A regional police and civil-protection service needs an unmanned aircraft to survey flood land, search for missing people and address crowds. Its crews have no runway, so the aircraft must take off and land vertically and cruise on a wing. It carries a steerable camera and a loudspeaker, and at times another 2 kg of mission equipment. It travels in the service's vans, and two people rig it with hand tools.

The contract goes by tender to the lowest compliant price and includes eight years of spares, so parts must be replaceable one by one. The works cost should stay under 9,000 euros with batteries. Left and right wing tips need red and green navigation lights.

The maker is a light-aircraft and drone firm. It and its suppliers offer casting, laminating, machining, forming, moulding, printing, sheet work, woodwork, tube work, electronics assembly and painting.

| Need | Target or limit |
|---|---|
| Volume | 150 a year |
| Wing span | 2.5 m |
| Take-off mass with camera, loudspeaker and batteries | 12 kg |
| Further mission payload | 2 kg |
| Endurance at 24 m/s, with two minutes of hover | 60 min |
| Full lift in hover, payload aboard | at least 1.3 times the weight |
| Gust load, payload aboard | 3 g |
| Touchdown without lasting damage, payload aboard | 1.0 m/s |
| Ground clearance under the equipment | 40 mm |
| Van space | 1.7 x 1.0 x 0.6 m |
| Rigging | 10 min |
| Camera view | all round, level to straight down |
| Supply | 44.4 V; existing chargers take six-cell, 22.2 V lithium packs |
| One failed servo supply | must leave roll and pitch |
| Weather | light rain, -10 to 40 °C |

# The design

**Hovering is dear, so the wing must do the work**

The chargers fix the packs: two six-cell packs in series. With 22 Ah each the aircraft would weigh 12.6 kg, above the 12 kg asked, so I take 18 Ah. They hold 2 x 22.2 x 18 = 799 Wh, of which I use 80 per cent, 639 Wh. I still size for 13 kg, to keep a reserve, and for 15 kg with payload.

A plain multirotor loses at once. With four 18-inch propellers each disc is 0.165 m², and at 32 N a rotor takes 32^1.5 / 0.635 / (0.65 x 0.82) = 535 W. Four take 2.1 kW, which empties the packs in 18 minutes.

Tilting the lift rotors forward would save a motor. But their pitch is 6.1 inches, and 0.155 m x 110 rev/s is 17 m/s, below the 24 m/s asked. So four fixed rotors lift, and a separate 13 x 10 propeller pulls; its pitch speed is 34 m/s at 8,000 rpm.

I put that propeller on the nose. At the tail its half kilogram would move the balance 0.5 x 1,200 / 13 = 46 mm aft. The rotors stand at x 51 and 774, measured from the spinner's tip, so their middle is x 413; I estimate the centre of gravity at x 424. The cells fill only 147 mm of each 180 mm pack. In the middle they would put the balance at x 430, so they lie at the front end, with rigid foam behind. The blades fold back when the shaft is braked.

The wing has 0.48 m². At 15 kg and 24 m/s it needs a lift coefficient of 147 / (353 x 0.48) = 0.87, which a 13 per cent section gives with room to spare.

**Where to cut a 2.5 m wing**

The van forces a break. At the centreline the joint would see the largest moment, and the boom wiring would part at every rigging. I break the wing at y 408, just outboard of the booms at y 382. At 3 g and 15 kg the moment there is about 46 N m, against 107 N m at the fuselage rails.

A 22 mm carbon tube with a 20.1 mm bore runs through the whole centre wing. It bears 107,000 / 317 mm³ = 340 MPa if it works alone. A 20 mm joiner slides 160 mm into it, a flatted pin in the rear spar sets the incidence, and one M4 screw locks each panel.

Price decides the skins. Laminated, the ten large shells of each aircraft would be 1,500 hand lay-ups a year. I form them from polycarbonate sheet instead, 1.2 mm for the fuselage and 0.8 mm for the wing, and trim them on a router. Such thin sheet is soft, so routed cores of PMI foam, 52 kg/m³, support the wing skins and bed the spars. Pod shells are wanted 600 times a year in each of two shapes, which pays for injection moulds. Fairings, pylons, tail surfaces and hatches stay at 150 a year in each shape and are printed in nylon powder, with no tools.

**Thrust from metal to metal**

With payload each rotor gives 37 N on average in hover, and I size the structure for 55 N. Payload under the belly at x 485 moves the balance to x 433, so each rear rotor then gives 39 N. The motors lean 7 degrees outward. That costs under 1 per cent of lift. At 32 N each leaning rotor gives 3.9 N sideways on a 0.36 m arm, or 1.4 N m of yaw, on top of the propellers' own reaction of about 0.8 N m.

Each boom is a 25 x 1 mm aluminium tube. At the socket's mouth the front one bears 55 x 252 / 435 mm³ = 32 MPa. A turned and milled aluminium plate holds the motor and plugs into the tube, so the moulded pod is only a fairing. A cross bolt holds the boom; a key and the bolt's depth let each boom fit one socket only.

What each axis needs, against what it has:

- **Lift rotor:** 0.96 N m on average in hover at 15 kg, and 1.01 at the rear, against 1.0 rated. That is just over the rating, so hover with payload is for minutes only; that the motors stand the two minutes asked, at 40 °C, must be measured. It needs 1.43 N m at 55 N and 6,600 rpm, against 1.6 peak. The motor's own bearings take the thrust.
- **Cruise propeller:** with a lift-to-drag ratio of 10, 12.8 N x 24 m/s / 0.7 = 439 W, or 0.52 N m at 8,000 rpm, and 0.60 with payload, against 0.8 rated.
- **Control surfaces:** about 0.1 N m at 30 m/s, against 0.3 rated and 0.75 at stall. Equal 18 mm arms give a 1:1 ratio. Ailerons move 20 degrees each way, elevators and rudder 25.
- **Camera:** about 0.01 N m to start and stop, against 0.08 in pan and 0.04 in tilt. A hollow pan motor with a slip ring lets it turn without end. Tilt runs from 30 degrees up to 90 down, with stops about 6 degrees beyond.

**Landing on two springs and a fin**

The ball's lowest point decides the leg length; it stands 51 mm off the ground. At 1.0 m/s and 15 kg, with the rotors still carrying the weight, two legs share 7.5 J. Each is a 5 mm blade of 7075-T6, which I estimate at 18 mm of travel under 560 N, or 5 J. The ventral fin is the third leg.

At 560 N the blade is about at its yield, so I size the structure above it for that load. The feet stand 66 mm ahead of the gear block's middle, which levers 2.3 kN into the frame in front of it. That puts 1,150 N a side past the end of the block's slot, where 21 x 4 mm is left: 13.7 MPa of mean shear, more than the 9 MPa or so that birch plywood bears. So the two gear frames are 4 mm aluminium, and the others stay laser-cut plywood.

Aluminium rails run along the bay where wing and belly panel open the shell. Four 4 mm carbon rods carry on from them to an 8 mm plywood frame near the tail.

**Power, leads and order of building**

Motors, controllers, servos, packs, radios, camera module and carbon tubes are bought. Both packs lie on one tray and come out through the front hatch. Full thrust takes about 29 A a controller; five at that limit and 3 A for the rest make 148 A. A 150 A fuse would have almost no margin, and if it blew in hover the aircraft would fall, so I fit 200 A, loaded to 148 / 200 = 74 per cent. Full power may last only 30 s: for so long the main plugs bear 180 A, and the 8 AWG leads in silicone warm by 148² x 0.0026 / 29 x 30 = 59 K. Each controller has its own 40 A fuse on the power board.

One servo rail feeds the right aileron, left elevator and rudder; the other feeds the left aileron and right elevator. A drawer connector mates as the centre wing is bolted down, and blind plugs serve booms, outer wings and tailplane. Heavy leads pass the metal frames in grommets.

Frames, tray and rails are bonded first, then the shells close round them from both sides. The cruise motor and its controller go in through the hatch, and come out the same way. Legs, tail surfaces, belly panel and centre wing follow, then booms and outer wings. Servos sit under screwed covers, and every hinge wire can be drawn out.

**Check against the brief**

- **Span:** met, 2,500 mm.
- **Mass:** not shown. The estimate is within 3 per cent of the limit, so the parts still to come must be added up and the aircraft weighed. 22 Ah packs would make it 13.0 kg with foam of 150 kg/m³ in the wing, and 12.6 kg with the lighter foam of 52 kg/m³ that I use. With 18 Ah packs it is 12.6 - 4.8 x 4/22 = 11.7 kg, which leaves 0.3 kg for stronger legs, gear frames and a mount.
- **Payload, 2 kg:** missed; the lift for it is worked out, but it has no mount of its own yet, and the belly panel is not shown to bear it. It needs one on the aluminium rails, to be load tested, and room beside camera and horn but out of the camera's view.
- **Endurance:** to be tested. At 13 kg, 639 - 72 = 567 Wh after hover over about 540 W gives 63 min; with payload, at 15 kg, about 53.
- **Lift reserve:** to be measured. By calculation it is 4 x 55 x cos 7° / 147 = 1.48, but the rear pair reaches its limit first, at 55 / 39 = 1.41. That is only 8 per cent above 1.3, so a thrust stand must confirm the 55 N, and scales the balance.
- **Gust:** to be proof loaded, with the lighter foam in the wing. Working alone, the main spar would bear 340 MPa and the 10 mm outer spar about 425; there the bonded skins help.
- **Touchdown:** missed if one leg lands first: it may bend, with up to 7.5 J against 5 J. The blade's thickness, width and travel, and the load that it then puts into the gear frames, must be worked out for one leg. If both touch together each bears about 480 N, to be drop tested. In level hover the tail shoe hangs 891 x sin 2.5° = 39 mm below the feet, so the fin, which has no spring, lands first: its load must be worked out, and the fin shortened or sprung to suit.
- **Clearance:** met, 51 mm.
- **Van:** met. With the outer wings off and propellers fore and aft it is about 1.50 x 0.84 x 0.47 m; each outer panel is 1.0 m long and stands on edge beside it.
- **Rigging time:** to be tested.
- **Camera:** travel met, view missed in part. The horn hides about 40 degrees of the level view aft, and each leg a few degrees ahead. Can the buyer accept this, as the aircraft can turn to look?
- **Supply:** met, 44.4 V from two 22.2 V packs.
- **Servo supply:** met; either rail leaves one aileron and one elevator.
- **Weather:** to be tested. The pods take their cooling air from below.
- **Navigation lights:** met, red in the left tip and green in the right.
- **Spares:** met in part. Outer wings, booms, legs, tailplane halves, motors and servos come off singly; fuselage shells and wing skins are bonded, so a broken one costs the whole assembly. Will the buyer take each assembly as one spare?
- **Cost:** not costed; parts and hours at 150 a year must be priced against the 9,000 euros before the tender. Formed skins, printed fairings and moulds for the pods alone serve it.

Two tight spots remain. The turning cruise propeller passes 17 mm above the ground, so it may start only in the air: the autopilot lets it run in transition and cruise, and blocks it on the ground, whatever mode is chosen, and in take-off, hover and landing. It also passes about 25 mm from the front lift discs; whether bending blades can touch must be measured at full thrust.

**Before the first flight, and before delivery**

The blade test, the fin's landing load, the wing's proof load and a trial of the propeller's block on the ground hold up the first flight. Stronger legs and gear frames and the payload mount, which the model that follows doesn't have yet, hold up delivery.

design.py (build123d, millimetres) builds the pieces and their assembly, and ends with product, the parts list, where each made piece names the folder of its shop programs. Its other words: bodies: what moves as one, the first standing still; joins: how the copies of a body hold; joints: a tree, each at 0 in the pose drawn; stops: copies that meet at the end of a range; loops: pins that close a linkage; cables: drawn only; order: each copy with the way it comes from, and how far; show: about six seconds of the product at work; yearly: how many are made in a year; spec: the ratings, loads, sizes and flows of such a product; drives: what moves each axis; tools: tool points with their payload; balances: it walks, flies, swims or balances. Part 1 of 4:

FILE: design.py
"""VTOL fixed-wing survey drone: 2.5 m span, four lift rotors, folding nose propeller, camera ball and loudspeaker."""

import math
from functools import cache

from build123d import *

# Body axes: origin at the spinner's tip, x aft, y toward the right wing, z up.

NOSE_HEIGHT, GROUND_PITCH = 181, 2.5
STANCE = Pos(0, 0, NOSE_HEIGHT) * Rot(0, -GROUND_PITCH, 0)
SEAM, FORMED_SEAM, BOND, GAP = 0.05, 0.08, 0.15, 0.3  # half a butt seam, the same between formed halves, a glue line, play beside a printed face
GLUED, SLIDING, COVER_GAP = 2 * BOND, 0.4, 0.5  # a printed or laser-cut hole over what is glued or slides in it; play round a cover of the fuselage
CLEAR = {2: 2.4, 2.5: 2.9, 3: 3.4, 4: 4.5, 5: 5.5}
TAPPING_PILOT = 1.7  # for ST2.2 screws
PLUG_GRIP = 0.04  # a plug is so much wider than its socket

# Fuselage. Rows: x, half width, keel, spine, fullness below, fullness above, draft at the seam
HULL = [
    (30, 24, -24, 24, 2, 2, 0), (45, 31, -31, 31, 2, 2, 1), (65, 38, -38, 42, 2.1, 2.1, 3), (100, 48, -47, 58, 2.3, 2.2, 4),
    (140, 56, -54, 70, 2.5, 2.3, 4), (185, 62, -59, 78, 2.7, 2.3, 4), (240, 67, -63, 83, 2.9, 2.3, 4), (305, 70, -66, 86, 3, 2.3, 4),
    (375, 71, -69, 87, 3, 2.3, 4), (455, 70, -70, 85, 3, 2.3, 4), (545, 66, -69, 79, 3, 2.3, 4), (645, 57, -65, 68, 2.8, 2.3, 4),
    (750, 47, -59, 55, 2.6, 2.2, 4), (860, 38, -53, 41, 2.4, 2.2, 4), (970, 31, -47, 30, 2.3, 2.2, 4), (1080, 27, -42, 27, 2.3, 2.3, 4),
    (1190, 25, -38, 28, 2.3, 2.5, 4), (1296, 23, -35, 28, 2.3, 2.6, 4),
]
SHELL = 1.2
LINER, LINER_IN = SHELL + BOND, 3
NOSE_X, CONE_X, TAIL_X = 34, 950, 1278
CORNER_R = 10
HATCH = ((80, 29), (320, 66))  # ends of the sill line
REAR_HATCH = ((622, 34), (760, 24))
SADDLE_X, SADDLE_Z = (320, 600), 40
BELLY_X, BELLY_Z = (362, 600), -34
GEAR_X, GEAR_NOTCH_Z = (242, 280), -48
KNOB_X, KNOB_SEAT, HATCH_GRIP, KNOB_THREAD = 127, 52, (11, 7), 6
PANEL_LINES, PANEL_LINE_Z, PANEL_LINE_D, PANEL_LINE_DEPTH = (361, 601), (-36, 0), 2, 0.25  # seams that run on up the sides from the belly panel
REAR_HATCH_SCREWS = ((631, 56), (751, 42))  # x, height of the seat

# Frames, trays and rails inside the fuselage
PLY, TAIL_PLY, TRAY_T, DECK_T = 4, 8, 3, 3  # the longerons end in the thicker tail frame
FRAME_X = {"nose": 133, "front gear": GEAR_X[0] - PLY, "rear gear": GEAR_X[1], "wing": 340, "stop": 502, "bay": 602, "deck": 764, "tail": 896}
TRAY_Z, TRAY_HALF, TAB_HALF = -29, 41, 15
DECK_Z = -22
PACK = (180, 76, 74)
PACK_X, STRAP_X, STRAP_W = (137, 321), (227, 329), 20  # both straps are reached from the hatch
PACK_TOP, SKID, SKID_PAD, PACK_ROOM = TRAY_Z + TRAY_T + PACK[2], (389, 488, 25, 31), 30, 3
CRADLE, SHELF_X, CRUISE_CONTROLLER = 52, 99, (34, 50, 14)  # the cruise motor and its controller come out aft through the nose frame's cradle
LOOM_Y, LOOM_SLOT = 52, (9, 22)
GROMMET_WALL, RELIEF_R = 1.5, 2  # in the gear frames' loom slots, and at their inside corners
DOUBLER_Z, LEDGE_T = 16, 6  # the hatch rim's rear end
RAIL, RAIL_Y, OVER_RAIL = 10, 46, 8
WING_BOLT_X, WING_BOLT_SEAT, WING_DOWEL_X, DOWEL = (358, 545), 50, 520, (6, 16)
PAY_RAIL, PAY_Y, PAY_SCREW_X, PAY_SCREW_SEAT = 8, 46, (372, 588), -42
LONGERON_D, LONGERON_LENGTH, LONGERON_SOCKET = 4, 324, 22
LONGERONS = [((45, 34), (19, 10)), ((47, -30), (19, -30))]  # y, z at the bay frame and at the tail frame
SILLS = {"upper": (344, 570, 35), "lower": (344, 556, -32)}  # from x, to x, underside
STRAP_HALF, STRAP_T = 8, 1  # butt straps behind the seam of the two shells
SEAM_STRAPS = {"nose": (44, 238, -1), "middle": (284, 361, -1), "keel": (606, 933, -1), "spine": (768, 933, 1)}  # from x, to x, below or above
SADDLE_PLUG, SADDLE_PLUG_X, SHELF_WIDTH = (20, 66, 12), 571, 26
BOARD, BOARD_X, BOARD_HOLES, SPACER = (92, 80, 1.6), 554, (84, 72), 6
BOARD_PLUGS = {  # x, y, and the way from the middle to the plus contact
    "battery": (-39, -10, 0, 10), "front left": (-29, -35, 2.5, 0), "rear left": (-16, -35, 2.5, 0), "front right": (-29, 35, 2.5, 0), "rear right": (-16, 35, 2.5, 0),
    "cruise": (-40.8, 22.5, 0, -3.6), "12 V": (40, 22.5, 0, 1.5), "servos A": (40, 6, 0, 1.98), "servos B": (40, -10, 0, 1.98), "5 V": (41, -24, 0, 0),
}
FIREWALL_T, FIREWALL_R, FIREWALL_SEAT, CRUISE_PCD = 6, (24.2, 26.9), 2.5, 30
FIREWALL_BORE, FIREWALL_VENTS, VENT_D, AIR_INLET, AIR_OUTLET = 14, 33, 10, 2, 26  # cooling air comes in behind the spinner, and leaves at the tail

LEG_T, LEG_TOP, LEG_Y = 5, -52, 2
LEG_RUNS = [20, (48, 40), 51, (12, 100), 55, 13]  # the hard plate takes an inner radius of eight thicknesses
LEG_EDGES = [(244, 278), (244, 278), (244, 278), (231, 256), (220, 242), (189, 206), (187, 204)]
LEG_BOLTS = [(252, 10), (270, 10)]
GEAR_T, GEAR_HALF, GEAR_TONGUE = 8, 42, 18
FOOT, FOOT_AT = (38, 26, 6), (203, 137)

# Wing, in its own axes: origin at the root's leading edge. Rows: y, leading edge, chord, rise
WING = Pos(333, 0, 61) * Rot(0, GROUND_PITCH, 0)
WING_FOIL = (0.13, 0.02, 0.95)  # thickness, camber, half the trailing edge
ROOT_Y, PYLON_Y, BREAK_Y, TIP_Y = 90, 356, 408, 1100
WING_ROWS = [(ROOT_Y, 0, 250, 0), (BREAK_Y, -4, 232, 0), (TIP_Y, -15, 140, 0)]
TIP_ROWS = [WING_ROWS[-1], (1125, -13, 132, 0), (1150, -4, 116, 0), (1175, 10, 93, 1), (1200, 26, 66, 3), (1225, 40, 38, 6), (1250, 51, 8, 9)]
FILLET_ROWS = [(24, 3.5), (48, 2.6), (66, 1.1), (78, 0.3), (ROOT_Y, 0)]  # y, growth of the root section
SKIN, SPIGOT, ROOT_FLANGE = 0.8, 10, 3
CORE = SKIN + BOND
LAMP_Y, LAMP_X, LENS_PLAY = (1133, 1155), 11, 0.25  # clear epoxy fills the play at each end of the lens
PITOT_AT, PITOT_TUBE, PITOT_HOLE = (107, -620, -31), 43, 6  # on a mast under the wing, clear of the slowed air at its nose
DIMPLE, DIMPLE_X = (25, 13, 1), 363  # round each front wing bolt
# Spars, cores, locks and wire ways of the wing
SPAR_X, SPAR_Z, REAR_SPAR_X = 56, 3.5, 150
SPAR_D, JOINER_D, OUTER_SPAR_D, REAR_SPAR_D = 22, 20, 10, 10
SPAR_BORE, REAR_SPAR_BORE = 20.1, 8.1
SLEEVE_SLOT = 11  # the main spar's sleeve is open below, where the rear pack passes
JOINER_Y, OUTER_SPAR_Y, WING_PIN_Y = (248, 606), (560, 1112), (384, 434)
WING_PIN_D, WING_PIN_FLATS, WING_PIN_NOSE, WING_PIN_POINT, SPAR_LEAD_IN = 8, 6, 27, 1.5, 0.7
RIB_T, CORE_END, CORE_LAND, GROOVE_R = 3, 0.85, 1, 4
DUCT_X, DUCT = 105, (44, 14)
NOSE_DUCT_X, NOSE_DUCT_D = 22, 7
AIRSPEED, AIRSPEED_XY = (14, 18, 10), (107, -645)
WIRE_WAYS = {  # in the top cores: width, depth, and the points of the middle line
    "servo": (12, 9, [(DUCT_X, 412), (79, 722)]), "over the spar": (4, 12.5, [(86, 660), (40, 684)]),
    "lamp": (4, 4, [(40, 684), (NOSE_DUCT_X, 708), (NOSE_DUCT_X, 1000), (NOSE_DUCT_X + 4, 1095)]),
}
SENSOR_POCKET = (86, 118, 612, 656, 10.5)  # in the left top core
LOCK_X, LOCK_Y, LOCK_TONGUE, LOCK_SEAT = 24, 399, (14, 7, 16), 11
PLUG = (22, 8, 9)

# Control surfaces and their servos, in the axes of a linkage: origin on the hinge, x aft, y along it.
AILERON_Y, AILERON_X, AILERON_Z = (724, 1099), (136, 90), 2.4
AILERON_SWEEP = math.degrees(math.atan2(AILERON_X[0] - AILERON_X[1], AILERON_Y[1] - AILERON_Y[0]))
AILERON = Pos(AILERON_X[0], AILERON_Y[0], AILERON_Z) * Rot(0, 0, AILERON_SWEEP)
SERVO_RIB_Y = (712, 722)
LINK_Y, LINK, ARM, HORN_T = 14, 38, 18, 2
SERVO = (-61, -31, 4, 34, -5, 5)
SERVO_COVER, COVER_T = (-69, -23, 2, 36), 1
SERVO_SCREWS, SERVO_LUGS, SERVO_LUG = [(-65, 12), (-27, 12)], [(-65, 26), (-27, 26)], (8, 7, 2)
SERVO_LEAD_X, LEAD_WAY, SERVO_PLUG = -56, (9, 4.5), (8, 2.7, 9)
HORN_ROOT, BRACKET_EYE = (7, 19), 3
PIN_D, PIN_FIT, CLEVIS_FIT, KNUCKLE, END_GAP = 2, 2.05, 2.04, 8, 1  # the holes beside each horn are sized with a drill
HINGE_LUG, PIN_GRIP, POWDER_D, POWDER_PITCH = 5, 4, 4, 40
PIN_KEEPER_Y = (174, 178)  # an insert and a set screw in the fin's tip, over the rudder's pin

# Tail panels, each with y along its span. Rows: y, leading edge, chord, rise
TAIL_FOIL, TAIL_WALL = (0.10, 0, 0.5), 1
TAIL_Z, TAIL_STUB, FIN_Z = 34, 22, 50
TAILPLANE_ROWS = [
    (0, 1092, 198, 0), (20, 1093, 196, 0), (60, 1096, 191, 0), (120, 1102, 182, 0), (175, 1113, 168, 0),
    (220, 1133, 146, 0), (255, 1160, 117, 0), (280, 1189, 87, 0), (296, 1217, 58, 0), (305, 1246, 28, 0),
]
FIN_ROWS = [
    (0, 1099, 200, 0), (14, 1106, 195, 0), (39, 1118, 186, 0), (72, 1134, 173, 0), (105, 1151, 160, 0),
    (135, 1170, 144, 0), (155, 1190, 126, 0), (168, 1211, 107, 0), (175, 1229, 90, 0), (179, 1246, 73, 0),
]
FIN_STUB_ROWS = [(-28, 1086, 208, 0), FIN_ROWS[0]]
VENTRAL_ROWS = [(30, 972, 147, 0), (90, 992, 123, 0), (153, 1021, 89, 0), (195, 1044, 64, 0), (232, 1066, 42, 0)]
VENTRAL_FOIL, SHOE_T = (0.10, 0, 2), 3
ELEVATOR_X, ELEVATOR_SPAN, RUDDER_X, RUDDER_SPAN = 1238, 240, 1255, 150
POST_D, TAIL_ROD_X, TAIL_ROD_HALF = 8, 1135, 150
FIN_POST_X, FIN_POST_Z, VENTRAL_POST_X, VENTRAL_POST_Z = 1175, (-30, 135), 1066, (-150, 18)
TAIL_LEAD_AT, TAIL_PLUG = (1182, 10), (10, 4.5, 6)
AERIAL, AERIAL_X, AERIAL_TOP = (6, 70), 1036, -36  # in the ventral fin
CONTROL_AERIAL, CONTROL_AERIAL_X, CONTROL_AERIAL_RAKE = (4, 110), 1116, 24  # in the fin
TAIL_LOCK_X, TAIL_LOCK_Y, TAIL_TONGUE, TAIL_LOCK_SEAT = 1205, 15, (12, 5, 12), 6

# Booms. A pod has its origin where the motor's axis meets the boom's. Rows: x, half width, bottom, top, fullness below and above, draft
BOOM_Y, BOOM_Z, CANT = 382, 46, 7
BOOM_D, BOOM_WALL, BOOM_HOLE, COLLAR_D = 25, 1, 4.2, 31
ROTOR_X, COLLAR_X = (51, 774), (303, 592)
SOCKET_X, BOOM_BOLT_X = (368, 505), (316, 578)
POD_ROWS = [(x, half, -high, high, full, full, 0) for x, half, high, full in (
    (-45, 4, 2, 2), (-43, 11, 6, 2), (-39, 18, 10, 2.1), (-32, 26, 14, 2.3), (-19, 33, 17, 2.6), (0, 36, 18, 2.7), (19, 33, 17.5, 2.6), (34, 25, 16.5, 2.2), (48, 19, 15.5, 2), (62, 16, 15, 2),
    (75, 15, 14.7, 2), (84, 14.5, 14.5, 2))]
POD_ROOM_ROWS = [(x, half, -high, high, full, full, 0) for x, half, high, full in (
    (-42.5, 5, 2, 2), (-41, 10, 5, 2), (-37.5, 16.5, 8.4, 2.1), (-31, 24.2, 12.2, 2.3), (-19, 30.8, 15, 2.6), (0, 34, 16, 2.7), (19, 30.9, 15.5, 2.6), (34, 22.8, 14.5, 2.2), (48, 17, 13.5, 2),
    (57, 14.8, 13.2, 2), (65, 13.8, 13, 2))]
POD_SOCKET, POD_SADDLE_X, POD_RIB, WELL_D = 36, 49.3, 1.1, 60
POD_SCREW_X, POD_AIR = (43, 54, 76), (48, 10)  # two screws into the motor's plate and one into the controller; the air holes' circle and size
DRAFT = math.tan(math.radians(1))
PLATE_D, PLATE_X, PLATE_Z, PLATE_EYE, LIFT_PCD = 36, (-15, 31), (-13, -7), 8, 25
PLATE_NECK, PLATE_COLLAR, PLATE_SPIGOT, PLATE_BORE = (23, 33), 26, (22.8, 24), 13
MOTOR_D, MOTOR_H, HUB_T, CLAMP_T, PROP_PCD, PILOT_D = 56, 30, 6, 2, 15, 6
STATOR_D, STATOR_Z = 50, (7, 22)  # 12 mm of iron and its end turns, from the motor's base
ESC_X, ESC_LENGTH, BOOM_PLUG, BOOM_KEY = 70, 62, (10, 16, 6), (4, 8.6, 10.9, 4)  # the key's length, its two faces from the axis, its height
BOLT_DEPTHS = [abs(bolt - floor) for bolt, floor in zip(BOOM_BOLT_X, SOCKET_X)]
LIFT_BLADE = [(8, 18, 5.6, 0, 0), (28, 24, 4.6, 12, 1), (55, 41, 3.4, 18, 2), (85, 46, 3, 15, 2), (125, 40, 2.4, 11, 2), (170, 30, 1.8, 8, 2), (210, 19, 1.3, 7, 2), (229, 9, 1, 6, 2)]  # radius, chord, thickness, pitch, rise
ROTORS = {"front left": (0, -1, 158, -1), "front right": (0, 1, 121, 1), "rear left": (1, -1, 82, 1), "rear right": (1, 1, 18, -1)}  # end, side, angle at rest, sense

# Folding cruise propeller, with z forward from the motor's face
CRUISE = Pos(NOSE_X + FIREWALL_T, 0, 0) * Rot(0, -90, 0)
CRUISE_ROLL, FOLD, FOLD_R, FOLD_Z, SPINNER_BACK = 90, 67, 26, 22, FIREWALL_T + AIR_INLET
CRUISE_BLADE = [(3, 5.6, 5, 0, 0), (14, 10, 4.4, 20, 4), (32, 21, 3.4, 32, 9), (60, 26, 2.8, 24, 10), (95, 22, 2, 17, 10), (125, 14, 1.4, 13, 10), (139, 6, 1, 12, 10)]

# Camera turret, with its origin at the ball's centre
TURRET = Pos(422, 0, -106)
BALL_R, BALL_HALF, BALL_WALL, BALL_SPLIT, NECK_R, TURRET_GAP = 42, 30, 2, 19, 39, 0.6
CHEEK_WEB, CAP_Y, CAP_POCKET = 3, 37, 33
YOKE_TOP, GIMBAL_MOTOR_H, GIMBAL_PLATE_T, DAMPER = 50, 14, 2, 10
PAN_D, PAN_PCD, TILT_D, TILT_PCD = 40, (30, 24), 28, (20, 12)  # stator's and rotor's screws
RING_D, RING_FLANGE, SPINDLE_D, WIRE_SLOT = 12.5, (36, 2), 8.8, 5  # slip ring
DAMPERS, BALL_SCREW_Z = (84, 52), 29
LENS_D, LENS_X, WINDOW_D = 24, -36, 28
BEARING, BEARING_SEAT, PIVOT_SEAT = (10, 19, 5), 19.03, 9.98  # 6800: its outer ring is set in adhesive, its inner ring floats on the greased pivot
TILT, TILT_SPARE, STOP_R = (-90, 30), 5, 12.2  # the pivot's two screws end in arcs of the ball, and stop it
CAMERA, CAMERA_SCREW_Z = (-14, 24, 21, 30), 9  # front, back, width, height

# Loudspeaker horn, with its origin on the belly panel's pad
SPEAKER = Pos(548, 0, -71)
HORN_NECK, HORN_MOUTH, HORN_H, HORN_WALL = 40.5, 52, 73, 1.6
HORN_SCREWS, DRIVER, PAD_T = 48, (54, 26), 3

# Bought units: size, then place (x, y, 1 on the avionics deck under the rear hatch or -1 under the battery tray over the belly panel).
UNITS = {
    "Autopilot": ((54, 39, 17), (669, -10, 1)), "Control receiver": ((32, 18, 8), (722, -18, 1)), "Datalink": ((28, 52, 11), (623, 0, 1)),
    "Gimbal controller": ((40, 26, 9), (514, 0, -1)), "Horn amplifier": ((26, 44, 14), (586, 0, -1)),
}
FOAM_T, DECK_HOLES, PAYLOAD_PLUG = 4, [(660, 22), (712, 12)], (8, 14, 4)
SWITCH_SEAT, BUZZER_SEAT, GNSS_SEAT, GNSS = (668, 0, 59), (649, 0, 62), (716, 0, 47), (50, 14)  # under the rear hatch


# ---------------------------------------------------------------- plain solids and sections

def block(x0, x1, y0, y1, z0, z1):
    return Solid.make_box(x1 - x0, y1 - y0, z1 - z0, Plane((x0, y0, z0)))


def slab(x0, x1, z0=-300, z1=300):
    return block(x0, x1, -300, 300, z0, z1)


def rod(d, a, b):
    run = Vector(b) - Vector(a)
    return Solid.make_cylinder(d / 2, run.length, Plane(a, z_dir=run))


def rod_x(d, x0, x1, y=0, z=0):
    return rod(d, (x0, y, z), (x1, y, z))


def rod_y(d, y0, y1, x=0, z=0):
    return rod(d, (x, y0, z), (x, y1, z))


def rod_z(d, z0, z1, x=0, y=0):
    return rod(d, (x, y, z0), (x, y, z1))


def lead_in(d, at, inward):
    """The chamfer at the mouth of a bore."""
    return Solid.make_cone(d / 2 + 0.7, d / 2 - 0.2, 0.9, Plane(Vector(at) - Vector(inward) * 0.2, z_dir=inward))


def ring_of(count, pcd, start=45):
    return [(pcd / 2 * math.cos(math.radians(start + k * 360 / count)), pcd / 2 * math.sin(math.radians(start + k * 360 / count))) for k in range(count)]


def corners(length, width):
    return [(i * length / 2, j * width / 2) for i in (-1, 1) for j in (-1, 1)]


def curve(points, tangents=None):
    return Edge.make_spline([Vector(p) for p in points], tangents, parameters=list(range(len(points))), scale=not tangents)


def closed(*edges):
    """A wire through the edges, with straight lines across the gaps between them."""
    gaps = [(a @ 1, b @ 0) for a, b in zip(edges, edges[1:] + edges[:1])]
    return Wire([e for edge, (p, q) in zip(edges, gaps) for e in [edge] + [Edge.make_line(p, q) for _ in range((p - q).length > 1e-6)]])


def oval_side(row, side=1):
    """Half a rounded section, from keel to spine."""
    x, half, z0, z1, below, above, draft = row
    mid, lean, steps, points = (z0 + z1) / 2, math.tan(math.radians(draft)), 16, []
    for k in range(steps + 1):
        c, s = math.sin(k * math.pi / steps), -math.cos(k * math.pi / steps)
        n = above if s > 0 else below
        r = (abs(c) ** n + abs(s) ** n) ** (-1 / n)
        points.append((x, side * half * r * c, mid + ((z1 - z0) / 2 - lean * half * r * c) * r * s))
    pace = half * math.pi / steps
    return curve(points, [Vector(0, side, lean) * pace, Vector(0, -side, lean) * pace])


def inset_rows(rows, inset):
    out = []
    for k, row in enumerate(rows):
        a, b = rows[max(k - 1, 0)], rows[min(k + 1, len(rows) - 1)]
        wall = [inset * math.hypot(1, (b[i] - a[i]) / (b[0] - a[0])) for i in (1, 2, 3)]
        out.append((row[0], row[1] - wall[0], row[2] + wall[1], row[3] - wall[2], *row[4:]))
    return out


def oval_body(rows):
    return Solid.make_loft([Wire([oval_side(row, 1), oval_side(row, -1)]) for row in rows])


@cache
def hull(inset=0):
    return oval_body(inset_rows(HULL, inset))


def hull_section(x, inset):
    """The hull's section as a face in a sketch whose axes are y and z."""
    return Plane.YZ.offset(x).to_local_coords((hull(inset) & slab(x, x + 1)).faces().filter_by(Plane.YZ).sort_by(Axis.X)[0])


def foil_height(chord, foil, s, side):
    thick, camber, edge = foil
    half = 5 * thick * chord * (0.2969 * math.sqrt(s) - 0.126 * s - 0.3516 * s ** 2 + 0.2843 * s ** 3 - 0.1036 * s ** 4) + edge * s
    return 4 * camber * chord * s * (1 - s) + side * half


def foil_points(row, foil, side, inset=0, start=0, end=1):
    """One side of a four-digit aerofoil, from nose to tail, between two shares of its chord."""
    y, lead, chord, rise = row
    steps, points = 14, []
    for k in range(steps + 1):
        s = (math.sqrt(start) + (math.sqrt(end) - math.sqrt(start)) * k / steps) ** 2
        z = foil_height(chord, foil, s, side)
        slope = math.atan2(side * (foil_height(chord, foil, s + 1e-6, side) - z), 1e-6 * chord) if s else math.pi / 2
        points.append((lead + s * chord + inset * math.sin(slope) * (k < steps), y, rise + z - side * inset * math.cos(slope)))
    return points


def foil_wire(row, foil, inset=0, start=0, end=1):
    upper, lower = (foil_points(row, foil, side, inset, start, end) for side in (1, -1))
    return closed(curve(upper[::-1]), curve(lower)) if start else closed(curve(upper[:0:-1] + lower))


def foil_body(rows, foil, inset=0, start=0, end=1):
    return Solid.make_loft([foil_wire(row, foil, inset, start, end) for row in rows], len(rows) == 2)


def foil_room(rows, foil, wall, x_end):
    """The room in a printed panel, back to a web at x_end."""
    return foil_body(rows, foil, wall, 0.04, 0.85) & slab(0, x_end)


def row_at(rows, y):
    a, b = next((pair for pair in zip(rows, rows[1:]) if y <= pair[1][0]), rows[-2:])
    return tuple(p + (q - p) * (y - a[0]) / (b[0] - a[0]) for p, q in zip(a, b))


def wing_rows(*ys):
    return [row_at(WING_ROWS, y) for y in ys]


def wing_core(y0, y1):
    """What fits between the wing's skins."""
    return foil_body(wing_rows(y0, y1), WING_FOIL, CORE, end=0.93)


def left(part):
    return part.mirror(Plane.XZ)


# ---------------------------------------------------------------- fuselage

def sill(line, x):
    (x0, z0), (x1, z1) = line
    return z0 + (z1 - z0) * (x - x0) / (x1 - x0)


def openings():
    """The side views of the shell's cut-outs: x, z, corner radius."""
    (hx0, hz0), (hx1, hz1) = HATCH
    (rx0, rz0), (rx1, rz1) = REAR_HATCH
    r, high, low = CORNER_R, 110, -95
    return {
        "hatch": [(hx0, high, 0), (hx0, hz0, r), (hx1, hz1, 0), (hx1, high, 0)],
        "saddle": [(SADDLE_X[0], high, 0), (SADDLE_X[0], SADDLE_Z, r), (SADDLE_X[1], SADDLE_Z, r), (SADDLE_X[1], high, 0)],
        "rear hatch": [(rx0, high, 0), (rx0, rz0, r), (rx1, rz1, r), (rx1, high, 0)],
        "gear": [(GEAR_X[1], low, 0), (GEAR_X[1], GEAR_NOTCH_Z, r), (GEAR_X[0], GEAR_NOTCH_Z, r), (GEAR_X[0], low, 0)],
        "belly": [(BELLY_X[1], low, 0), (BELLY_X[1], BELLY_Z, r), (BELLY_X[0], BELLY_Z, r), (BELLY_X[0], low, 0)],
    }


def rounded_face(points):
    """A face in XY from x, y, corner radius."""
    face = Face(Wire.make_polygon([p[:2] for p in points]))
    for x, y, r in points:
        if r:
            face = face.fillet_2d(r, [face.vertices().sort_by_distance((x, y, 0))[0]])
    return face


def opening(name, play=0):
    face = rounded_face(openings()[name])
    face = Face(face.outer_wire().offset_2d(-play)) if play else face
    return Solid.extrude(Plane.XZ.offset(-120) * face, (0, -240, 0))


def panel_line(x):
    """The path of the ball's centre that scribes a seam up the right side."""
    skin, points = hull().faces().sort_by(SortBy.AREA)[-2:].sort_by(Axis.Y)[-1], []
    for k in range(7):
        z = PANEL_LINE_Z[0] + (PANEL_LINE_Z[1] - PANEL_LINE_Z[0]) * k / 6
        point, normal = skin.find_intersection_points(Axis((x, 100, z), (0, -1, 0)))[0]
        points.append(point + normal * math.copysign(PANEL_LINE_D / 2 - PANEL_LINE_DEPTH, normal.Y))
    return curve(points)


@cache
def make_right_shell():
    with BuildPart() as shell:
        add(hull() & block(NOSE_X, CONE_X - 2 * SEAM, FORMED_SEAM, 100, -100, 100))
        add(hull(SHELL), mode=Mode.SUBTRACT)
        for name in openings():
            add(opening(name), mode=Mode.SUBTRACT)
        for path in map(panel_line, PANEL_LINES):
            add(Solid.sweep(Face(Wire.make_circle(PANEL_LINE_D / 2, Plane(path @ 0, z_dir=path % 0))), path), mode=Mode.SUBTRACT)
    return shell.part


def seam_strap(name):
    """Bonded behind the seam, across both shells."""
    x0, x1, way = SEAM_STRAPS[name]
    with BuildPart() as strap:
        add(hull(LINER) & block(x0, x1, -STRAP_HALF, STRAP_HALF, *sorted((0, 100 * way))))
        add(hull(LINER + STRAP_T), mode=Mode.SUBTRACT)
    return strap.part


def make_nose_strap():
    return seam_strap("nose")


def make_middle_strap():
    return seam_strap("middle")


def make_keel_strap():
    return seam_strap("keel")


def make_spine_strap():
    return seam_strap("spine")


def sill_strip(name, inner):
    """Ties a rail to the shell along the bay, so that the two bend as one."""
    x0, x1, z = SILLS[name]
    narrow = z + math.copysign(TRAY_T / 2, z) + TRAY_T / 2
    with BuildPart() as strip:
        with BuildSketch():
            add(Pos(0, 0, -narrow) * (hull(LINER) & block(x0, x1, inner + SEAM, 100, narrow, narrow + 1)).faces().filter_by(Plane.XY).sort_by(Axis.Z)[0])
        extrude(amount=TRAY_T, dir=(0, 0, 1))
    return strip.part


def make_upper_sill():
    return sill_strip("upper", RAIL_Y + RAIL / 2)


def make_lower_sill():
    return sill_strip("lower", PAY_Y + PAY_RAIL / 2)


def make_left_shell():
    return left(make_right_shell())


def along_sill(line, x0, x1, low, high):
    points = [(x0, sill(line, x0) + low), (x1, sill(line, x1) + low), (x1, sill(line, x1) + high), (x0, sill(line, x0) + high)]
    return Solid.extrude(Plane.XZ.offset(-120) * Face(Wire.make_polygon(points)), (0, -240, 0))


def hatch_rim(line, seats, insert_d, reach):
    """The recessed rim that a hatch lies on, with a bridge and an insert for each screw."""
    (x0, _), (x1, _) = line
    with BuildPart() as rim:
        add(hull(LINER) & along_sill(line, *reach, -7, 90))
        add(hull(LINER_IN), mode=Mode.SUBTRACT)
        add(along_sill(line, x0 + 4, x1 + (5 if reach[1] < x1 else -4), 3, 100), mode=Mode.SUBTRACT)
        add(slab(0, 110, 0, 26), mode=Mode.SUBTRACT)  # clears the cruise motor
        for x, z in seats:
            add(hull(LINER + 0.5) & slab(x - 5, x + 5, z - 3, z))
            add(hull(LINER + 0.7) & slab(x - 1, x + 1, sill(line, x), z - 1) - hull(LINER + 6))
            add(rod_z(9, z - 8, z - 1, x))
            add(rod_z(insert_d, z - 9, z + 1, x), mode=Mode.SUBTRACT)
    return rim.part


def make_hatch_rim():
    """Its rear end doubles the shells round the saddle's corner, and a ledge on each side carries the upper sill's thrust on to them."""
    x0, x1, ledge_z = FRAME_X["rear gear"] + PLY + GAP, FRAME_X["wing"] - BOND, SILLS["upper"][2] + TRAY_T / 2
    with BuildPart() as rim:
        add(hull(LINER) & (along_sill(HATCH, x0, x1, -90, -4) & slab(x0 - 1, x1 + 1, DOUBLER_Z)))
        add([hull(LINER_IN), opening("saddle", -2)], mode=Mode.SUBTRACT)
        for side in (-1, 1):
            add(hull(LINER + 0.5) & block(x0, x1, *sorted((side * (RAIL_Y + RAIL / 2), side * 100)), ledge_z - LEDGE_T / 2, ledge_z + LEDGE_T / 2))
        add(hatch_rim(HATCH, [(KNOB_X, KNOB_SEAT)], 5, (HATCH[0][0] - 6, HATCH[1][0] - 2)))
    return rim.part


def make_rear_hatch_rim():
    return hatch_rim(REAR_HATCH, REAR_HATCH_SCREWS, 4, (REAR_HATCH[0][0] - 6, REAR_HATCH[1][0] + 3))


def hatch(name, seats, hole, head, grip):
    with BuildPart() as lid:
        add(hull() & opening(name, COVER_GAP))
        add(hull(SHELL).cut(*[rod_z(head + 3, z, 100, x) for x, z in seats]), mode=Mode.SUBTRACT)
        for x, z in seats:
            add([rod_z(hole, z - 1, 100, x), rod_z(head, z + grip, 100, x)], mode=Mode.SUBTRACT)
    return lid.part


def make_hatch():
    x = HATCH[1][0]
    with BuildPart() as lid:
        add(hatch("hatch", [(KNOB_X, KNOB_SEAT)], CLEAR[4], 9, HATCH_GRIP[0]))
        add(rod_z(5, KNOB_SEAT + KNOB_THREAD + 1, 100, KNOB_X), mode=Mode.SUBTRACT)  # an insert keeps the undone knob, which then lifts the hatch
        # The tongue hooks under the centre section
        add(hull(SHELL / 2) & block(x - 12, x - 2, -10, 10, 82, 100))
        add(block(x - 12, x + 6, -10, 10, 80.7, 83.2))
    return lid.part


def make_rear_hatch():
    """Carries the safety switch, the buzzer and, far from both radios' aerials, the satellite receiver."""
    with BuildPart() as lid:
        add(hatch("rear hatch", REAR_HATCH_SCREWS, CLEAR[3], 6.5, HATCH_GRIP[1]))
        for (x, _, z), hole in ((SWITCH_SEAT, 9.4), (BUZZER_SEAT, 5)):
            add(hull(SHELL / 2) & rod_z(14, z, 100, x))
            add(rod_z(hole, z - 1, 100, x), mode=Mode.SUBTRACT)
        x, _, z = GNSS_SEAT
        add(hull(SHELL / 2) & (rod_z(GNSS[0] - 10, z, 100, x) - rod_z(GNSS[0] - 14, z, 100, x)))
    return lid.part


def longeron_at(x, ends, side):
    share = (x - FRAME_X["bay"]) / (FRAME_X["tail"] + TAIL_PLY - FRAME_X["bay"])
    (y0, z0), (y1, z1) = ends
    return Vector(x, side * (y0 + (y1 - y0) * share), z0 + (z1 - z0) * share)


def longeron_socket(ends, x_end, side=1):
    """Where a longeron enters the end of its rail, and the floor of its hole."""
    mouth = longeron_at(x_end, ends, side)
    return mouth, mouth + (longeron_at(0, ends, side) - mouth).normalized() * LONGERON_SOCKET


def frame(name):
    """A frame of plywood, or of aluminium where it carries the legs, drawn flat with x across the fuselage and y up."""
    x, thick = FRAME_X[name], TAIL_PLY if name == "tail" else PLY
    edge, crown = (hull_section(x if x < 375 else x + thick, inset) for inset in (LINER, LINER_IN))
    top = SADDLE_Z + OVER_RAIL if name in ("wing", "stop") else sill(HATCH, x) - 8 if x < HATCH[1][0] else None
    behind = hull_section(x if x < 375 else x + thick, LINER + STRAP_T + BOND)
    notches = [Pos(0, 50 * way) * Face.make_rect(2 * STRAP_HALF + GLUED, 100) - behind for x0, x1, way in SEAM_STRAPS.values() if x0 < x < x1]
    with BuildPart() as plate:
        with BuildSketch():
            add(edge)
            if name in ("wing", "stop"):  # these close over the wing rails, and so hang the fuselage on them
                with Locations((0, SADDLE_Z - 1 + 50)):
                    Rectangle(200, 100, mode=Mode.SUBTRACT)
                add(crown)
            if top:
                with Locations((0, top + 50)):
                    Rectangle(200, 100, mode=Mode.SUBTRACT)
            if name in ("front gear", "rear gear", "wing"):  # cradles for the packs
                with Locations((0, TRAY_Z + 60)):
                    Rectangle(2 * TRAY_HALF + GLUED, 120, mode=Mode.SUBTRACT)
            if name == "nose":
                with Locations((0, TRAY_Z + 60)):
                    Rectangle(CRADLE + GLUED, 120, mode=Mode.SUBTRACT)
            if name == "stop":
                with Locations((0, 4)):
                    RectangleRounded(56, 36, 8, mode=Mode.SUBTRACT)
                with Locations((0, TRAY_Z + TRAY_T - 50)):
                    Rectangle(200, 100, mode=Mode.SUBTRACT)
                with GridLocations(2 * RAIL_Y + 40, 0, 2, 1), Locations((0, SILLS["upper"][2] + TRAY_T / 2)):
                    Rectangle(40, TRAY_T + GLUED, mode=Mode.SUBTRACT)
            if name == "bay":
                with Locations((0, TRAY_Z + TRAY_T / 2)):
                    Rectangle(2 * TAB_HALF + GLUED, TRAY_T + GLUED, mode=Mode.SUBTRACT)
            for notch in notches:
                add(notch, mode=Mode.SUBTRACT)
            if name in ("front gear", "rear gear", "wing", "stop"):
                lining = 2 * GROMMET_WALL if "gear" in name else 0
                with GridLocations(2 * LOOM_Y, 0, 2, 1):
                    SlotOverall(LOOM_SLOT[1] + lining, LOOM_SLOT[0] + lining, rotation=90, mode=Mode.SUBTRACT)
            if name == "nose":
                with Locations((44, 0)):
                    SlotOverall(18, 7, rotation=90, mode=Mode.SUBTRACT)
            if "gear" in name:
                with Locations((0, LEG_TOP + GEAR_T / 2)):
                    Rectangle(2 * GEAR_TONGUE + GLUED, GEAR_T + GLUED, mode=Mode.SUBTRACT)
                    with GridLocations(2 * GEAR_TONGUE - RELIEF_R, GEAR_T - RELIEF_R, 2, 2):
                        Circle(RELIEF_R, mode=Mode.SUBTRACT)
                with Locations((0, TRAY_Z + RELIEF_R / 2)), GridLocations(2 * TRAY_HALF - RELIEF_R, 0, 2, 1):
                    Circle(RELIEF_R, mode=Mode.SUBTRACT)
            if name in ("wing", "stop"):
                with Locations(*[(side * RAIL_Y, SADDLE_Z - RAIL / 2) for side in (-1, 1)]):
                    Rectangle(RAIL + GLUED, RAIL + GLUED, mode=Mode.SUBTRACT)
            if name == "bay":
                with GridLocations(2 * RAIL_Y + RAIL, 0, 2, 1), Locations((0, SADDLE_Z - RAIL / 2)):
                    Rectangle(2 * RAIL + GLUED, RAIL + GLUED, mode=Mode.SUBTRACT)
            if name in ("wing", "bay"):
                inward = 2 * (name == "wing")  # open to the cradle
                with Locations(*[(side * (PAY_Y - inward / 2), TRAY_Z - PAY_RAIL / 2 + TRAY_T) for side in (-1, 1)]):
                    Rectangle(PAY_RAIL + GLUED + inward, PAY_RAIL + GLUED, mode=Mode.SUBTRACT)
            if name in ("bay", "deck"):
                with Locations(*[(side * 26, DECK_Z + DECK_T / 2) for side in (-1, 1)]):
                    Rectangle(10 + GLUED, DECK_T + GLUED, mode=Mode.SUBTRACT)
            windows = {"wing": [(-45, 70, 16)], "bay": [(20, 68, 62), (-46, 56, 18)], "deck": [(14, 46, 50), (-39, 36, 18)], "tail": [(-7, 18, 60)]}
            for z, width, height in windows.get(name, []):
                with Locations((0, z)):
                    RectangleRounded(width, height, 0.45 * min(width, height), mode=Mode.SUBTRACT)
            if name == "deck":
                with Locations(*[tuple(longeron_at(x + PLY / 2, ends, side))[1:] for ends in LONGERONS for side in (-1, 1)]):
                    Circle(LONGERON_D / 2 + 0.2, mode=Mode.SUBTRACT)
        extrude(amount=thick)
    return plate.part


def make_nose_frame():
    return frame("nose")


def make_front_gear_frame():
    return frame("front gear")


def make_rear_gear_frame():
    return frame("rear gear")


def make_wing_frame():
    return frame("wing")


def make_stop_frame():
    return frame("stop")


def make_bay_frame():
    return frame("bay")


def make_deck_frame():
    return frame("deck")


def tail_frame_holes():
    """For each longeron, a point of its line ahead of the tail frame and one behind it, in the frame's axes."""
    x = FRAME_X["tail"]
    return [[Plane.YZ.offset(x).to_local_coords(longeron_at(x + z, ends, side)) for z in (-1, TAIL_PLY + 2)] for ends in LONGERONS for side in (-1, 1)]


def make_tail_frame():
    """Its holes are drilled along the longerons, for an even glue line."""
    with BuildPart() as plate:
        add(frame("tail"))
        add([socket_hole(*hole) for hole in tail_frame_holes()], mode=Mode.SUBTRACT)
    return plate.part


def make_battery_tray():
    x0, x1 = FRAME_X["nose"] + PLY, FRAME_X["bay"]
    with BuildPart() as tray:
        with BuildSketch():
            with Locations(((x0 + x1) / 2, 0)):
                Rectangle(x1 - x0, 2 * TRAY_HALF)
                Rectangle(x1 - x0 + 2 * PLY, 2 * TAB_HALF)
            with Locations(((SHELF_X + x0) / 2, 0)):  # the cruise controller's shelf
                Rectangle(x0 - SHELF_X, CRADLE)
            with Locations(*[(x, side * (PACK[1] / 2 + 5)) for x in STRAP_X for side in (-1, 1)]):
                Rectangle(STRAP_W + 2, 10, mode=Mode.SUBTRACT)
            with Locations((168, 0), (261, 0), (312, 0), (385, 0), (475, 0), (BOARD_X, 0)):
                RectangleRounded(32, 50, 8, mode=Mode.SUBTRACT)
            with Locations((BOARD_X, 0)), GridLocations(*BOARD_HOLES, 2, 2):
                Circle(CLEAR[3] / 2, mode=Mode.SUBTRACT)
        extrude(amount=TRAY_T)
    return tray.part


def make_avionics_deck():
    x0, x1 = FRAME_X["bay"] + PLY, FRAME_X["deck"]
    with BuildPart() as deck:
        with BuildSketch():
            Polygon((x0, -40), (x1, -34), (x1, 34), (x0, 40), align=None)
            with Locations(((x0 + x1) / 2, 0)), GridLocations(0, 52, 1, 2):
                Rectangle(x1 - x0 + 2 * PLY, 10)
            with Locations(*DECK_HOLES):
                Circle(7, mode=Mode.SUBTRACT)
        extrude(amount=DECK_T)
    return deck.part


def make_socket_shelf():
    """Spans the wing rails from below, and carries the socket that the centre wing plugs into."""
    with BuildPart() as shelf:
        with BuildSketch():
            Rectangle(SHELF_WIDTH, 2 * RAIL_Y + RAIL)
            RectangleRounded(SADDLE_PLUG[0] - 6, SADDLE_PLUG[1] - 6, 2, mode=Mode.SUBTRACT)
        extrude(amount=-TRAY_T)
    return shelf.part


WING_RAIL_X = (FRAME_X["wing"], FRAME_X["bay"] + PLY)
WING_RAIL_POCKETS, WING_RAIL_POCKET = [(370, 428), (436, 494), (554, 578)], (7, 6)  # width, depth


def wing_rail_socket(side):
    return [point - (0, side * RAIL_Y, SADDLE_Z) for point in longeron_socket(LONGERONS[0], WING_RAIL_X[1], side)]


def socket_hole(mouth, floor):
    return rod(LONGERON_D + GLUED, mouth + (mouth - floor) * 0.1, floor)


def make_right_wing_rail():
    """Upper longeron of the bay, spliced to the tail's, and hardpoint for two wing bolts and a dowel."""
    with BuildPart() as rail:
        add(block(*WING_RAIL_X, -RAIL / 2, RAIL / 2, -RAIL, 0))
        with BuildSketch():
            for x0, x1 in WING_RAIL_POCKETS:
                with Locations(((x0 + x1) / 2, 0)):
                    SlotOverall(x1 - x0, WING_RAIL_POCKET[0])
        extrude(amount=-WING_RAIL_POCKET[1], mode=Mode.SUBTRACT)
        with Locations(*[(x, 0) for x in WING_BOLT_X]):
            Hole(2.5)
        with Locations((WING_DOWEL_X, 0)):
            Hole(DOWEL[0] / 2)
        add(socket_hole(*wing_rail_socket(1)), mode=Mode.SUBTRACT)
    return rail.part


def make_left_wing_rail():
    return left(make_right_wing_rail())


PAY_RAIL_X, PAY_RAIL_Z = (FRAME_X["wing"], FRAME_X["bay"] + LONGERON_SOCKET), TRAY_Z + TRAY_T - PAY_RAIL
PAY_RAIL_SOCKET = [point - (0, PAY_Y, PAY_RAIL_Z + PAY_RAIL / 2) for point in longeron_socket(LONGERONS[1], PAY_RAIL_X[1])]


def make_payload_rail():
    """Lower longeron of the bay, spliced to the tail's."""
    with BuildPart() as rail:
        with BuildSketch(Plane.YZ.offset(PAY_RAIL_X[0])):
            Rectangle(PAY_RAIL, PAY_RAIL)
        extrude(amount=PAY_RAIL_X[1] - PAY_RAIL_X[0])
        with Locations(*[(x, 0) for x in PAY_SCREW_X]):
            Hole(1.5)
        add(socket_hole(*PAY_RAIL_SOCKET), mode=Mode.SUBTRACT)
    return rail.part


GEAR_MID = sum(GEAR_X) / 2
GEAR_WINDOW, GEAR_WINDOW_DEPTH = (24, 16, 4, 30), 6  # length, width, corner, y


def make_gear_block():
    """Spans the two gear frames."""
    length = GEAR_X[1] - GEAR_X[0]
    with BuildPart() as gear:
        with BuildSketch() as outline:
            Rectangle(length - 7, 2 * GEAR_HALF)
            Rectangle(length + 2 * PLY, 2 * GEAR_TONGUE)
            fillet(outline.vertices().filter_by(lambda v: abs(v.Y) < GEAR_HALF - 1 and abs(v.X) < length / 2), 3.5)
        extrude(amount=GEAR_T)
        with BuildSketch(Plane.XY.offset(GEAR_T)):
            with GridLocations(0, 2 * GEAR_WINDOW[3], 1, 2):
                RectangleRounded(*GEAR_WINDOW[:3])
        extrude(amount=-GEAR_WINDOW_DEPTH, mode=Mode.SUBTRACT)
        with Locations(*[(x - GEAR_MID, side * y) for x, y in LEG_BOLTS for side in (-1, 1)]):
            Hole(2.5)
    return gear.part


def make_firewall():
    """Carries the cruise motor."""
    with BuildPart() as wall:
        with BuildSketch(Plane.XZ):
            Polygon((FIREWALL_BORE / 2, 0), (FIREWALL_R[0], 0), (FIREWALL_R[1], FIREWALL_T), (FIREWALL_BORE / 2, FIREWALL_T), align=None)
        revolve(axis=Axis.Z)
        with Locations(Plane.XY.reverse()), PolarLocations(CRUISE_PCD / 2, 4, 45):
            CounterBoreHole(CLEAR[4] / 2, 4, FIREWALL_SEAT)
        with PolarLocations(FIREWALL_VENTS / 2, 4):
            Hole(VENT_D / 2)
    return wall.part


def leg_stations():
    """For each run of the leg: places on its middle line as y, z, slope, front edge, rear edge."""
    y, z, slope, runs = LEG_Y, LEG_TOP - LEG_T / 2, 0, []
    for run, a, b in zip(LEG_RUNS, LEG_EDGES, LEG_EDGES[1:]):
        stations = []
        for share in (0, 0.25, 0.5, 0.75, 1) if isinstance(run, tuple) else (0, 1):
            if isinstance(run, tuple):
                now, r = slope + math.radians(run[0]) * share, run[1] + LEG_T / 2
                at = (y + r * (math.sin(now) - math.sin(slope)), z + r * (math.cos(now) - math.cos(slope)), now)
            else:
                at = (y + run * share * math.cos(slope), z - run * share * math.sin(slope), slope)
            stations.append((*at, *(p + (q - p) * share for p, q in zip(a, b))))
        y, z, slope = at
        runs.append(stations)
    return runs

def leg_run(stations, play=0):
    half, wires = LEG_T / 2 + play, []
    for y, z, slope, x0, x1 in stations:
        wires.append(Wire.make_polygon([(x, y + n * math.sin(slope), z + n * math.cos(slope)) for x, n in ((x0 - play, half), (x1 + play, half), (x1 + play, -half), (x0 - play, -half))]))
    return Solid.make_loft(wires, len(wires) == 2)


def make_right_leg():
    with BuildPart() as leg:
        for stations in leg_stations():
            add(leg_run(stations))
        with Locations(*[(x, y, LEG_TOP) for x, y in LEG_BOLTS]):
            Hole(CLEAR[5] / 2, LEG_T + 1)
    return leg.part


def make_left_leg():
    return left(make_right_leg())


def make_right_foot():
    """Stands on z = 0; the leg is bonded into its slot."""
    with BuildPart() as foot:
        with BuildSketch():
            SlotOverall(*FOOT[:2])
        extrude(amount=FOOT[2])
        fillet(foot.edges().group_by(Axis.Z)[-1], 3.5)
        fillet(foot.edges().group_by(Axis.Z)[0], 1.5)
        with BuildSketch(Plane.XY.offset(FOOT[2] - 1)):
            with Locations((1, -2)):
                RectangleRounded(26, 15, 5)
        with BuildSketch(Plane.XY.offset(12)):
            with Locations((1, -5)):
                RectangleRounded(23, 12, 3)
        loft()
        add(Pos(-FOOT_AT[0], -FOOT_AT[1], 0) * STANCE * leg_run(leg_stations()[-1], BOND), mode=Mode.SUBTRACT)
    return foot.part


def make_left_foot():
    return left(make_right_foot())


def make_power_board():
    with BuildPart() as board:
        with BuildSketch():
            RectangleRounded(*BOARD[:2], 3)
            with GridLocations(*BOARD_HOLES, 2, 2):
                Circle(1.6, mode=Mode.SUBTRACT)
            x, y, _, half_pitch = BOARD_PLUGS["battery"]
            with Locations((x, y)), GridLocations(0, 2 * half_pitch, 1, 2):  # under the two M4 terminals
                Circle(2.15, mode=Mode.SUBTRACT)
        extrude(amount=BOARD[2])
    return board.part


def make_autopilot_pad():
    with BuildPart() as pad:
        with BuildSketch():
            RectangleRounded(*UNITS["Autopilot"][0][:2], 3)
        extrude(amount=FOAM_T)
    return pad.part


def make_skid_pad():
    """Drawn free."""
    with BuildPart() as pad:
        with BuildSketch():
            RectangleRounded(SKID_PAD, SKID[3] - SKID[2], 1)
        extrude(amount=-FOAM_T)
    return pad.part


# ---------------------------------------------------------------- control surfaces and servos

def hinge_station(row, foil, x, z=0):
    """y, hinge x, hinge z, nose radius, trailing edge."""
    y, lead, chord, _ = row
    s = (x - lead) / chord
    return y, x, z, (foil_height(chord, foil, s, 1) - foil_height(chord, foil, s, -1)) / 2 - 0.1, lead + chord


def between(a, b, y):
    return row_at([a, b], y)


def surface_wire(station, inset=0):
    y, x, z, r, trail = station
    nose = Edge.make_three_point_arc((x, y, z + r - inset), (x - r + inset, y, z), (x, y, z - r + inset))
    share = 0.68 if inset else 1
    tail = [(x + (trail - x) * share, y, (z + side * r) * (1 - share) + side * (0.6 * share - inset)) for side in (-1, 1)]
    return closed(nose, Edge.make_line(*tail))


def cove_wire(station):
    y, x, z, r, _ = station
    lip, rise = x - 0.8 * r, math.sqrt((r + 0.8) ** 2 - (0.8 * r) ** 2)
    arc = Edge.make_three_point_arc((lip, y, z + rise), (x - r - 0.8, y, z), (lip, y, z - rise))
    return closed(arc, Edge.make_line((lip, y, -20), (x + 120, y, -20)), Edge.make_line((x + 120, y, 20), (lip, y, 20)))


def control_surface(a, b, hinge, middle=None):
    """A hollow flap between two stations, with a slot for its horn. One pin runs through its knuckles; middle: where a third hinge holds it."""
    length = math.hypot(b[0] - a[0], b[1] - a[1])
    ends = [LINK_Y + KNUCKLE, *([middle - KNUCKLE, middle + KNUCKLE] if middle else []), length - KNUCKLE - 2]
    with BuildPart() as flap:
        add(Solid.make_loft([surface_wire(a), surface_wire(b)], True))
        for y0, y1 in zip(ends[::2], ends[1::2]):
            stations = [between(a, b, a[0] + y * (b[0] - a[0]) / length) for y in (y0, y1)]
            add(Solid.make_loft([surface_wire(station, 0.85) for station in stations], True), mode=Mode.SUBTRACT)
            count = round((y1 - y0) / POWDER_PITCH)  # the powder is blown out through a row of holes in the nose
            add([hinge * rod_x(POWDER_D, -12, 0, y0 + 4 + (y1 - y0 - 8) * k / count) for k in range(count + 1)], mode=Mode.SUBTRACT)
            add([hinge * Solid.make_cone(3, PIN_D / 2, 4, Plane((0, y - way * 0.7, 0), z_dir=(0, way, 0))) for y, way in ((y0, -1), (y1, 1))], mode=Mode.SUBTRACT)  # funnels for the pin
        add([hinge * rod_y(PIN_FIT, -2, ends[0]), hinge * rod_y(PIN_D + GAP, ends[0], length + 2)], mode=Mode.SUBTRACT)
        add(hinge * block(HORN_ROOT[0] - BOND, HORN_ROOT[1] + BOND, LINK_Y - HORN_T / 2 - BOND, LINK_Y + HORN_T / 2 + BOND, -10, 1), mode=Mode.SUBTRACT)
        if middle:
            add(hinge * block(-12, BRACKET_EYE + 0.8, middle - HORN_T / 2 - 0.6, middle + HORN_T / 2 + 0.6, -12, 12), mode=Mode.SUBTRACT)
    return flap.part


def servo_frame():
    x0, x1, y0, y1 = SERVO_COVER
    return block(x0 - 1.5, x1 + 1.5, -10, y1 + 1.5, -30, 30)


def lead_way(y0, y1, x=SERVO_LEAD_X):
    """Lets a servo's lead through with its plug on."""
    return block(x - LEAD_WAY[0] / 2, x + LEAD_WAY[0] / 2, y0, y1, -LEAD_WAY[1] / 2, LEAD_WAY[1] / 2)


def servo_pocket(roof):
    """Cuts for the case, its lugs, cover, arm, screws, plug and lead; roof: how high the arm's hub needs room."""
    x0, x1, y0, y1, z0, z1 = SERVO
    cx0, cx1, cy0, cy1 = SERVO_COVER
    long, wide, thick = SERVO_LUG
    return [
        block(x0 - GAP, x1 + GAP, y0 - GAP, y1 + GAP, -40, z1 + 0.2), block(cx0 - GAP, cx1 + GAP, cy0 - GAP, cy1 + GAP, -40, z0),
        *[block(x - long / 2 - GAP, x + long / 2 + GAP, y - wide / 2 - GAP, y + wide / 2 + GAP, -40, thick / 2) for x, y in SERVO_LUGS],
        block(-LINK - 11, -LINK + 11, -2.5, y0, -40, roof), lead_way(-LINK_Y - 14, y0),
        block(SERVO_LEAD_X - LEAD_WAY[0] / 2, SERVO_LEAD_X + LEAD_WAY[0] / 2, cy0 - GAP, y0, -40, 0),
        *[rod_z(TAPPING_PILOT, z0 - 1, 2.5, x, y) for x, y in SERVO_SCREWS], *[rod_z(TAPPING_PILOT, 0, 6.1, x, y) for x, y in SERVO_LUGS],
    ]


def make_servo_cover():
    x0, x1, y0, y1 = SERVO_COVER
    with BuildPart() as cover:
        with BuildSketch():
            with Locations(((x0 + x1) / 2, (y0 + y1) / 2)):
                RectangleRounded(x1 - x0, y1 - y0, 2)
            with Locations(*SERVO_SCREWS):
                Circle(CLEAR[2] / 2, mode=Mode.SUBTRACT)
        extrude(amount=COVER_T / 2, both=True)
    return cover.part


def make_control_horn():
    x0, x1 = HORN_ROOT
    with BuildPart() as horn:
        with BuildSketch(Plane.XZ):
            Polygon((x0, 1), (x0, -8), (-2.5, 2.5 - ARM), (2, -2.9 - ARM), (x1, -8), (x1, 1), align=None)
            with Locations((0, -ARM)):
                Circle(3.6)
                Circle(CLEVIS_FIT / 2, mode=Mode.SUBTRACT)
        extrude(amount=HORN_T / 2, both=True)
    return horn.part


# ---------------------------------------------------------------- wing

AILERON_ENDS = [hinge_station(row, WING_FOIL, x, AILERON_Z) for row, x in zip(wing_rows(*AILERON_Y), AILERON_X)]
AILERON_LENGTH = math.hypot(AILERON_Y[1] - AILERON_Y[0], AILERON_X[1] - AILERON_X[0])
AILERON_LINK = AILERON * Pos(0, LINK_Y, 0)
AILERON_MIDDLE = round(AILERON_LENGTH / 2)
AILERON_PIN = (round((BREAK_Y + 0.5 - AILERON_Y[0]) / math.cos(math.radians(AILERON_SWEEP))), round(AILERON_LENGTH + KNUCKLE - 1))  # along the hinge
INNER_SKIN_Y = (ROOT_Y + 2 * SEAM, PYLON_Y - 2 * SEAM)
OUTER_SKIN_Y = (BREAK_Y + GAP + ROOT_FLANGE + 2 * SEAM, TIP_Y - 2 * SEAM)
TRIM_R = 2


def aileron_bay():
    """The plan of the skins' cut-out: x, y, corner radius."""
    lips = [between(*AILERON_ENDS, y) for y in (SERVO_RIB_Y[1], TIP_Y + 10)]
    (y0, x0), (y1, x1) = [(s[0], s[1] - 0.8 * s[3]) for s in lips]
    return [(x0 + 80, y0, 0), (x0, y0, TRIM_R), (x1, y1, 0), (x1 + 130, y1, 0)]


def servo_window():
    x0, x1, _, y1 = SERVO_COVER
    points = [(AILERON_LINK * Pos(x, y)).position for x, y in ((x0 - 1, -3.5), (x1 + 1, -3.5), (x1 + 1, y1 + 1), (x0 - 1, y1 + 1))]
    return [(p.X, p.Y, TRIM_R) for p in points]


def wing_skin(ys, side, cuts=()):
    """The upper (side 1) or lower (-1) skin of a right panel; the two meet on the chord plane."""
    wires = [closed(curve(foil_points(row, WING_FOIL, side)), curve(foil_points(row, WING_FOIL, side, SKIN)[::-1])) for row in wing_rows(*ys)]
    with BuildPart() as skin:
        add(Solid.make_loft(wires, True))
        split(bisect_by=Plane.XY.offset(side * FORMED_SEAM), keep=Keep.TOP if side > 0 else Keep.BOTTOM)
        for points in cuts:
            extrude(rounded_face(points), amount=40, both=True, mode=Mode.SUBTRACT)
    return skin.part


def make_right_inner_top_skin():
    return wing_skin(INNER_SKIN_Y, 1)


def make_right_inner_bottom_skin():
    return wing_skin(INNER_SKIN_Y, -1)


def make_right_outer_top_skin():
    return wing_skin(OUTER_SKIN_Y, 1, [aileron_bay()])


def make_right_outer_bottom_skin():
    return wing_skin(OUTER_SKIN_Y, -1, [aileron_bay(), servo_window()])


def make_left_inner_top_skin():
    return left(make_right_inner_top_skin())


def make_left_inner_bottom_skin():
    return left(make_right_inner_bottom_skin())


def make_left_outer_top_skin():
    return left(make_right_outer_top_skin())


def make_left_outer_bottom_skin():
    with BuildPart() as skin:
        add(left(make_right_outer_bottom_skin()))
        add(rod_z(PITOT_HOLE, -30, 1, *PITOT_AT[:2]), mode=Mode.SUBTRACT)
    return skin.part


def duct(y0, y1):
    return Solid.extrude(Plane.XZ.offset(-y0) * Pos(DUCT_X, SPAR_Z) * rounded_face([(x, z, DUCT[1] / 2 - 1) for x, z in [corners(*DUCT)[k] for k in (0, 2, 3, 1)]]), (0, y1 - y0, 0))


def spigot(y_face, way):
    """A hollow tongue that the skins are bonded to; way: the direction along y that it points."""
    ys = sorted((y_face - way, y_face + way * SPIGOT))
    hollow = sorted((y_face + way * 0.5, y_face + way * (SPIGOT + 1)))
    return wing_core(*ys) - foil_body(wing_rows(*hollow), WING_FOIL, CORE + 1.3, 0.05, 0.8)
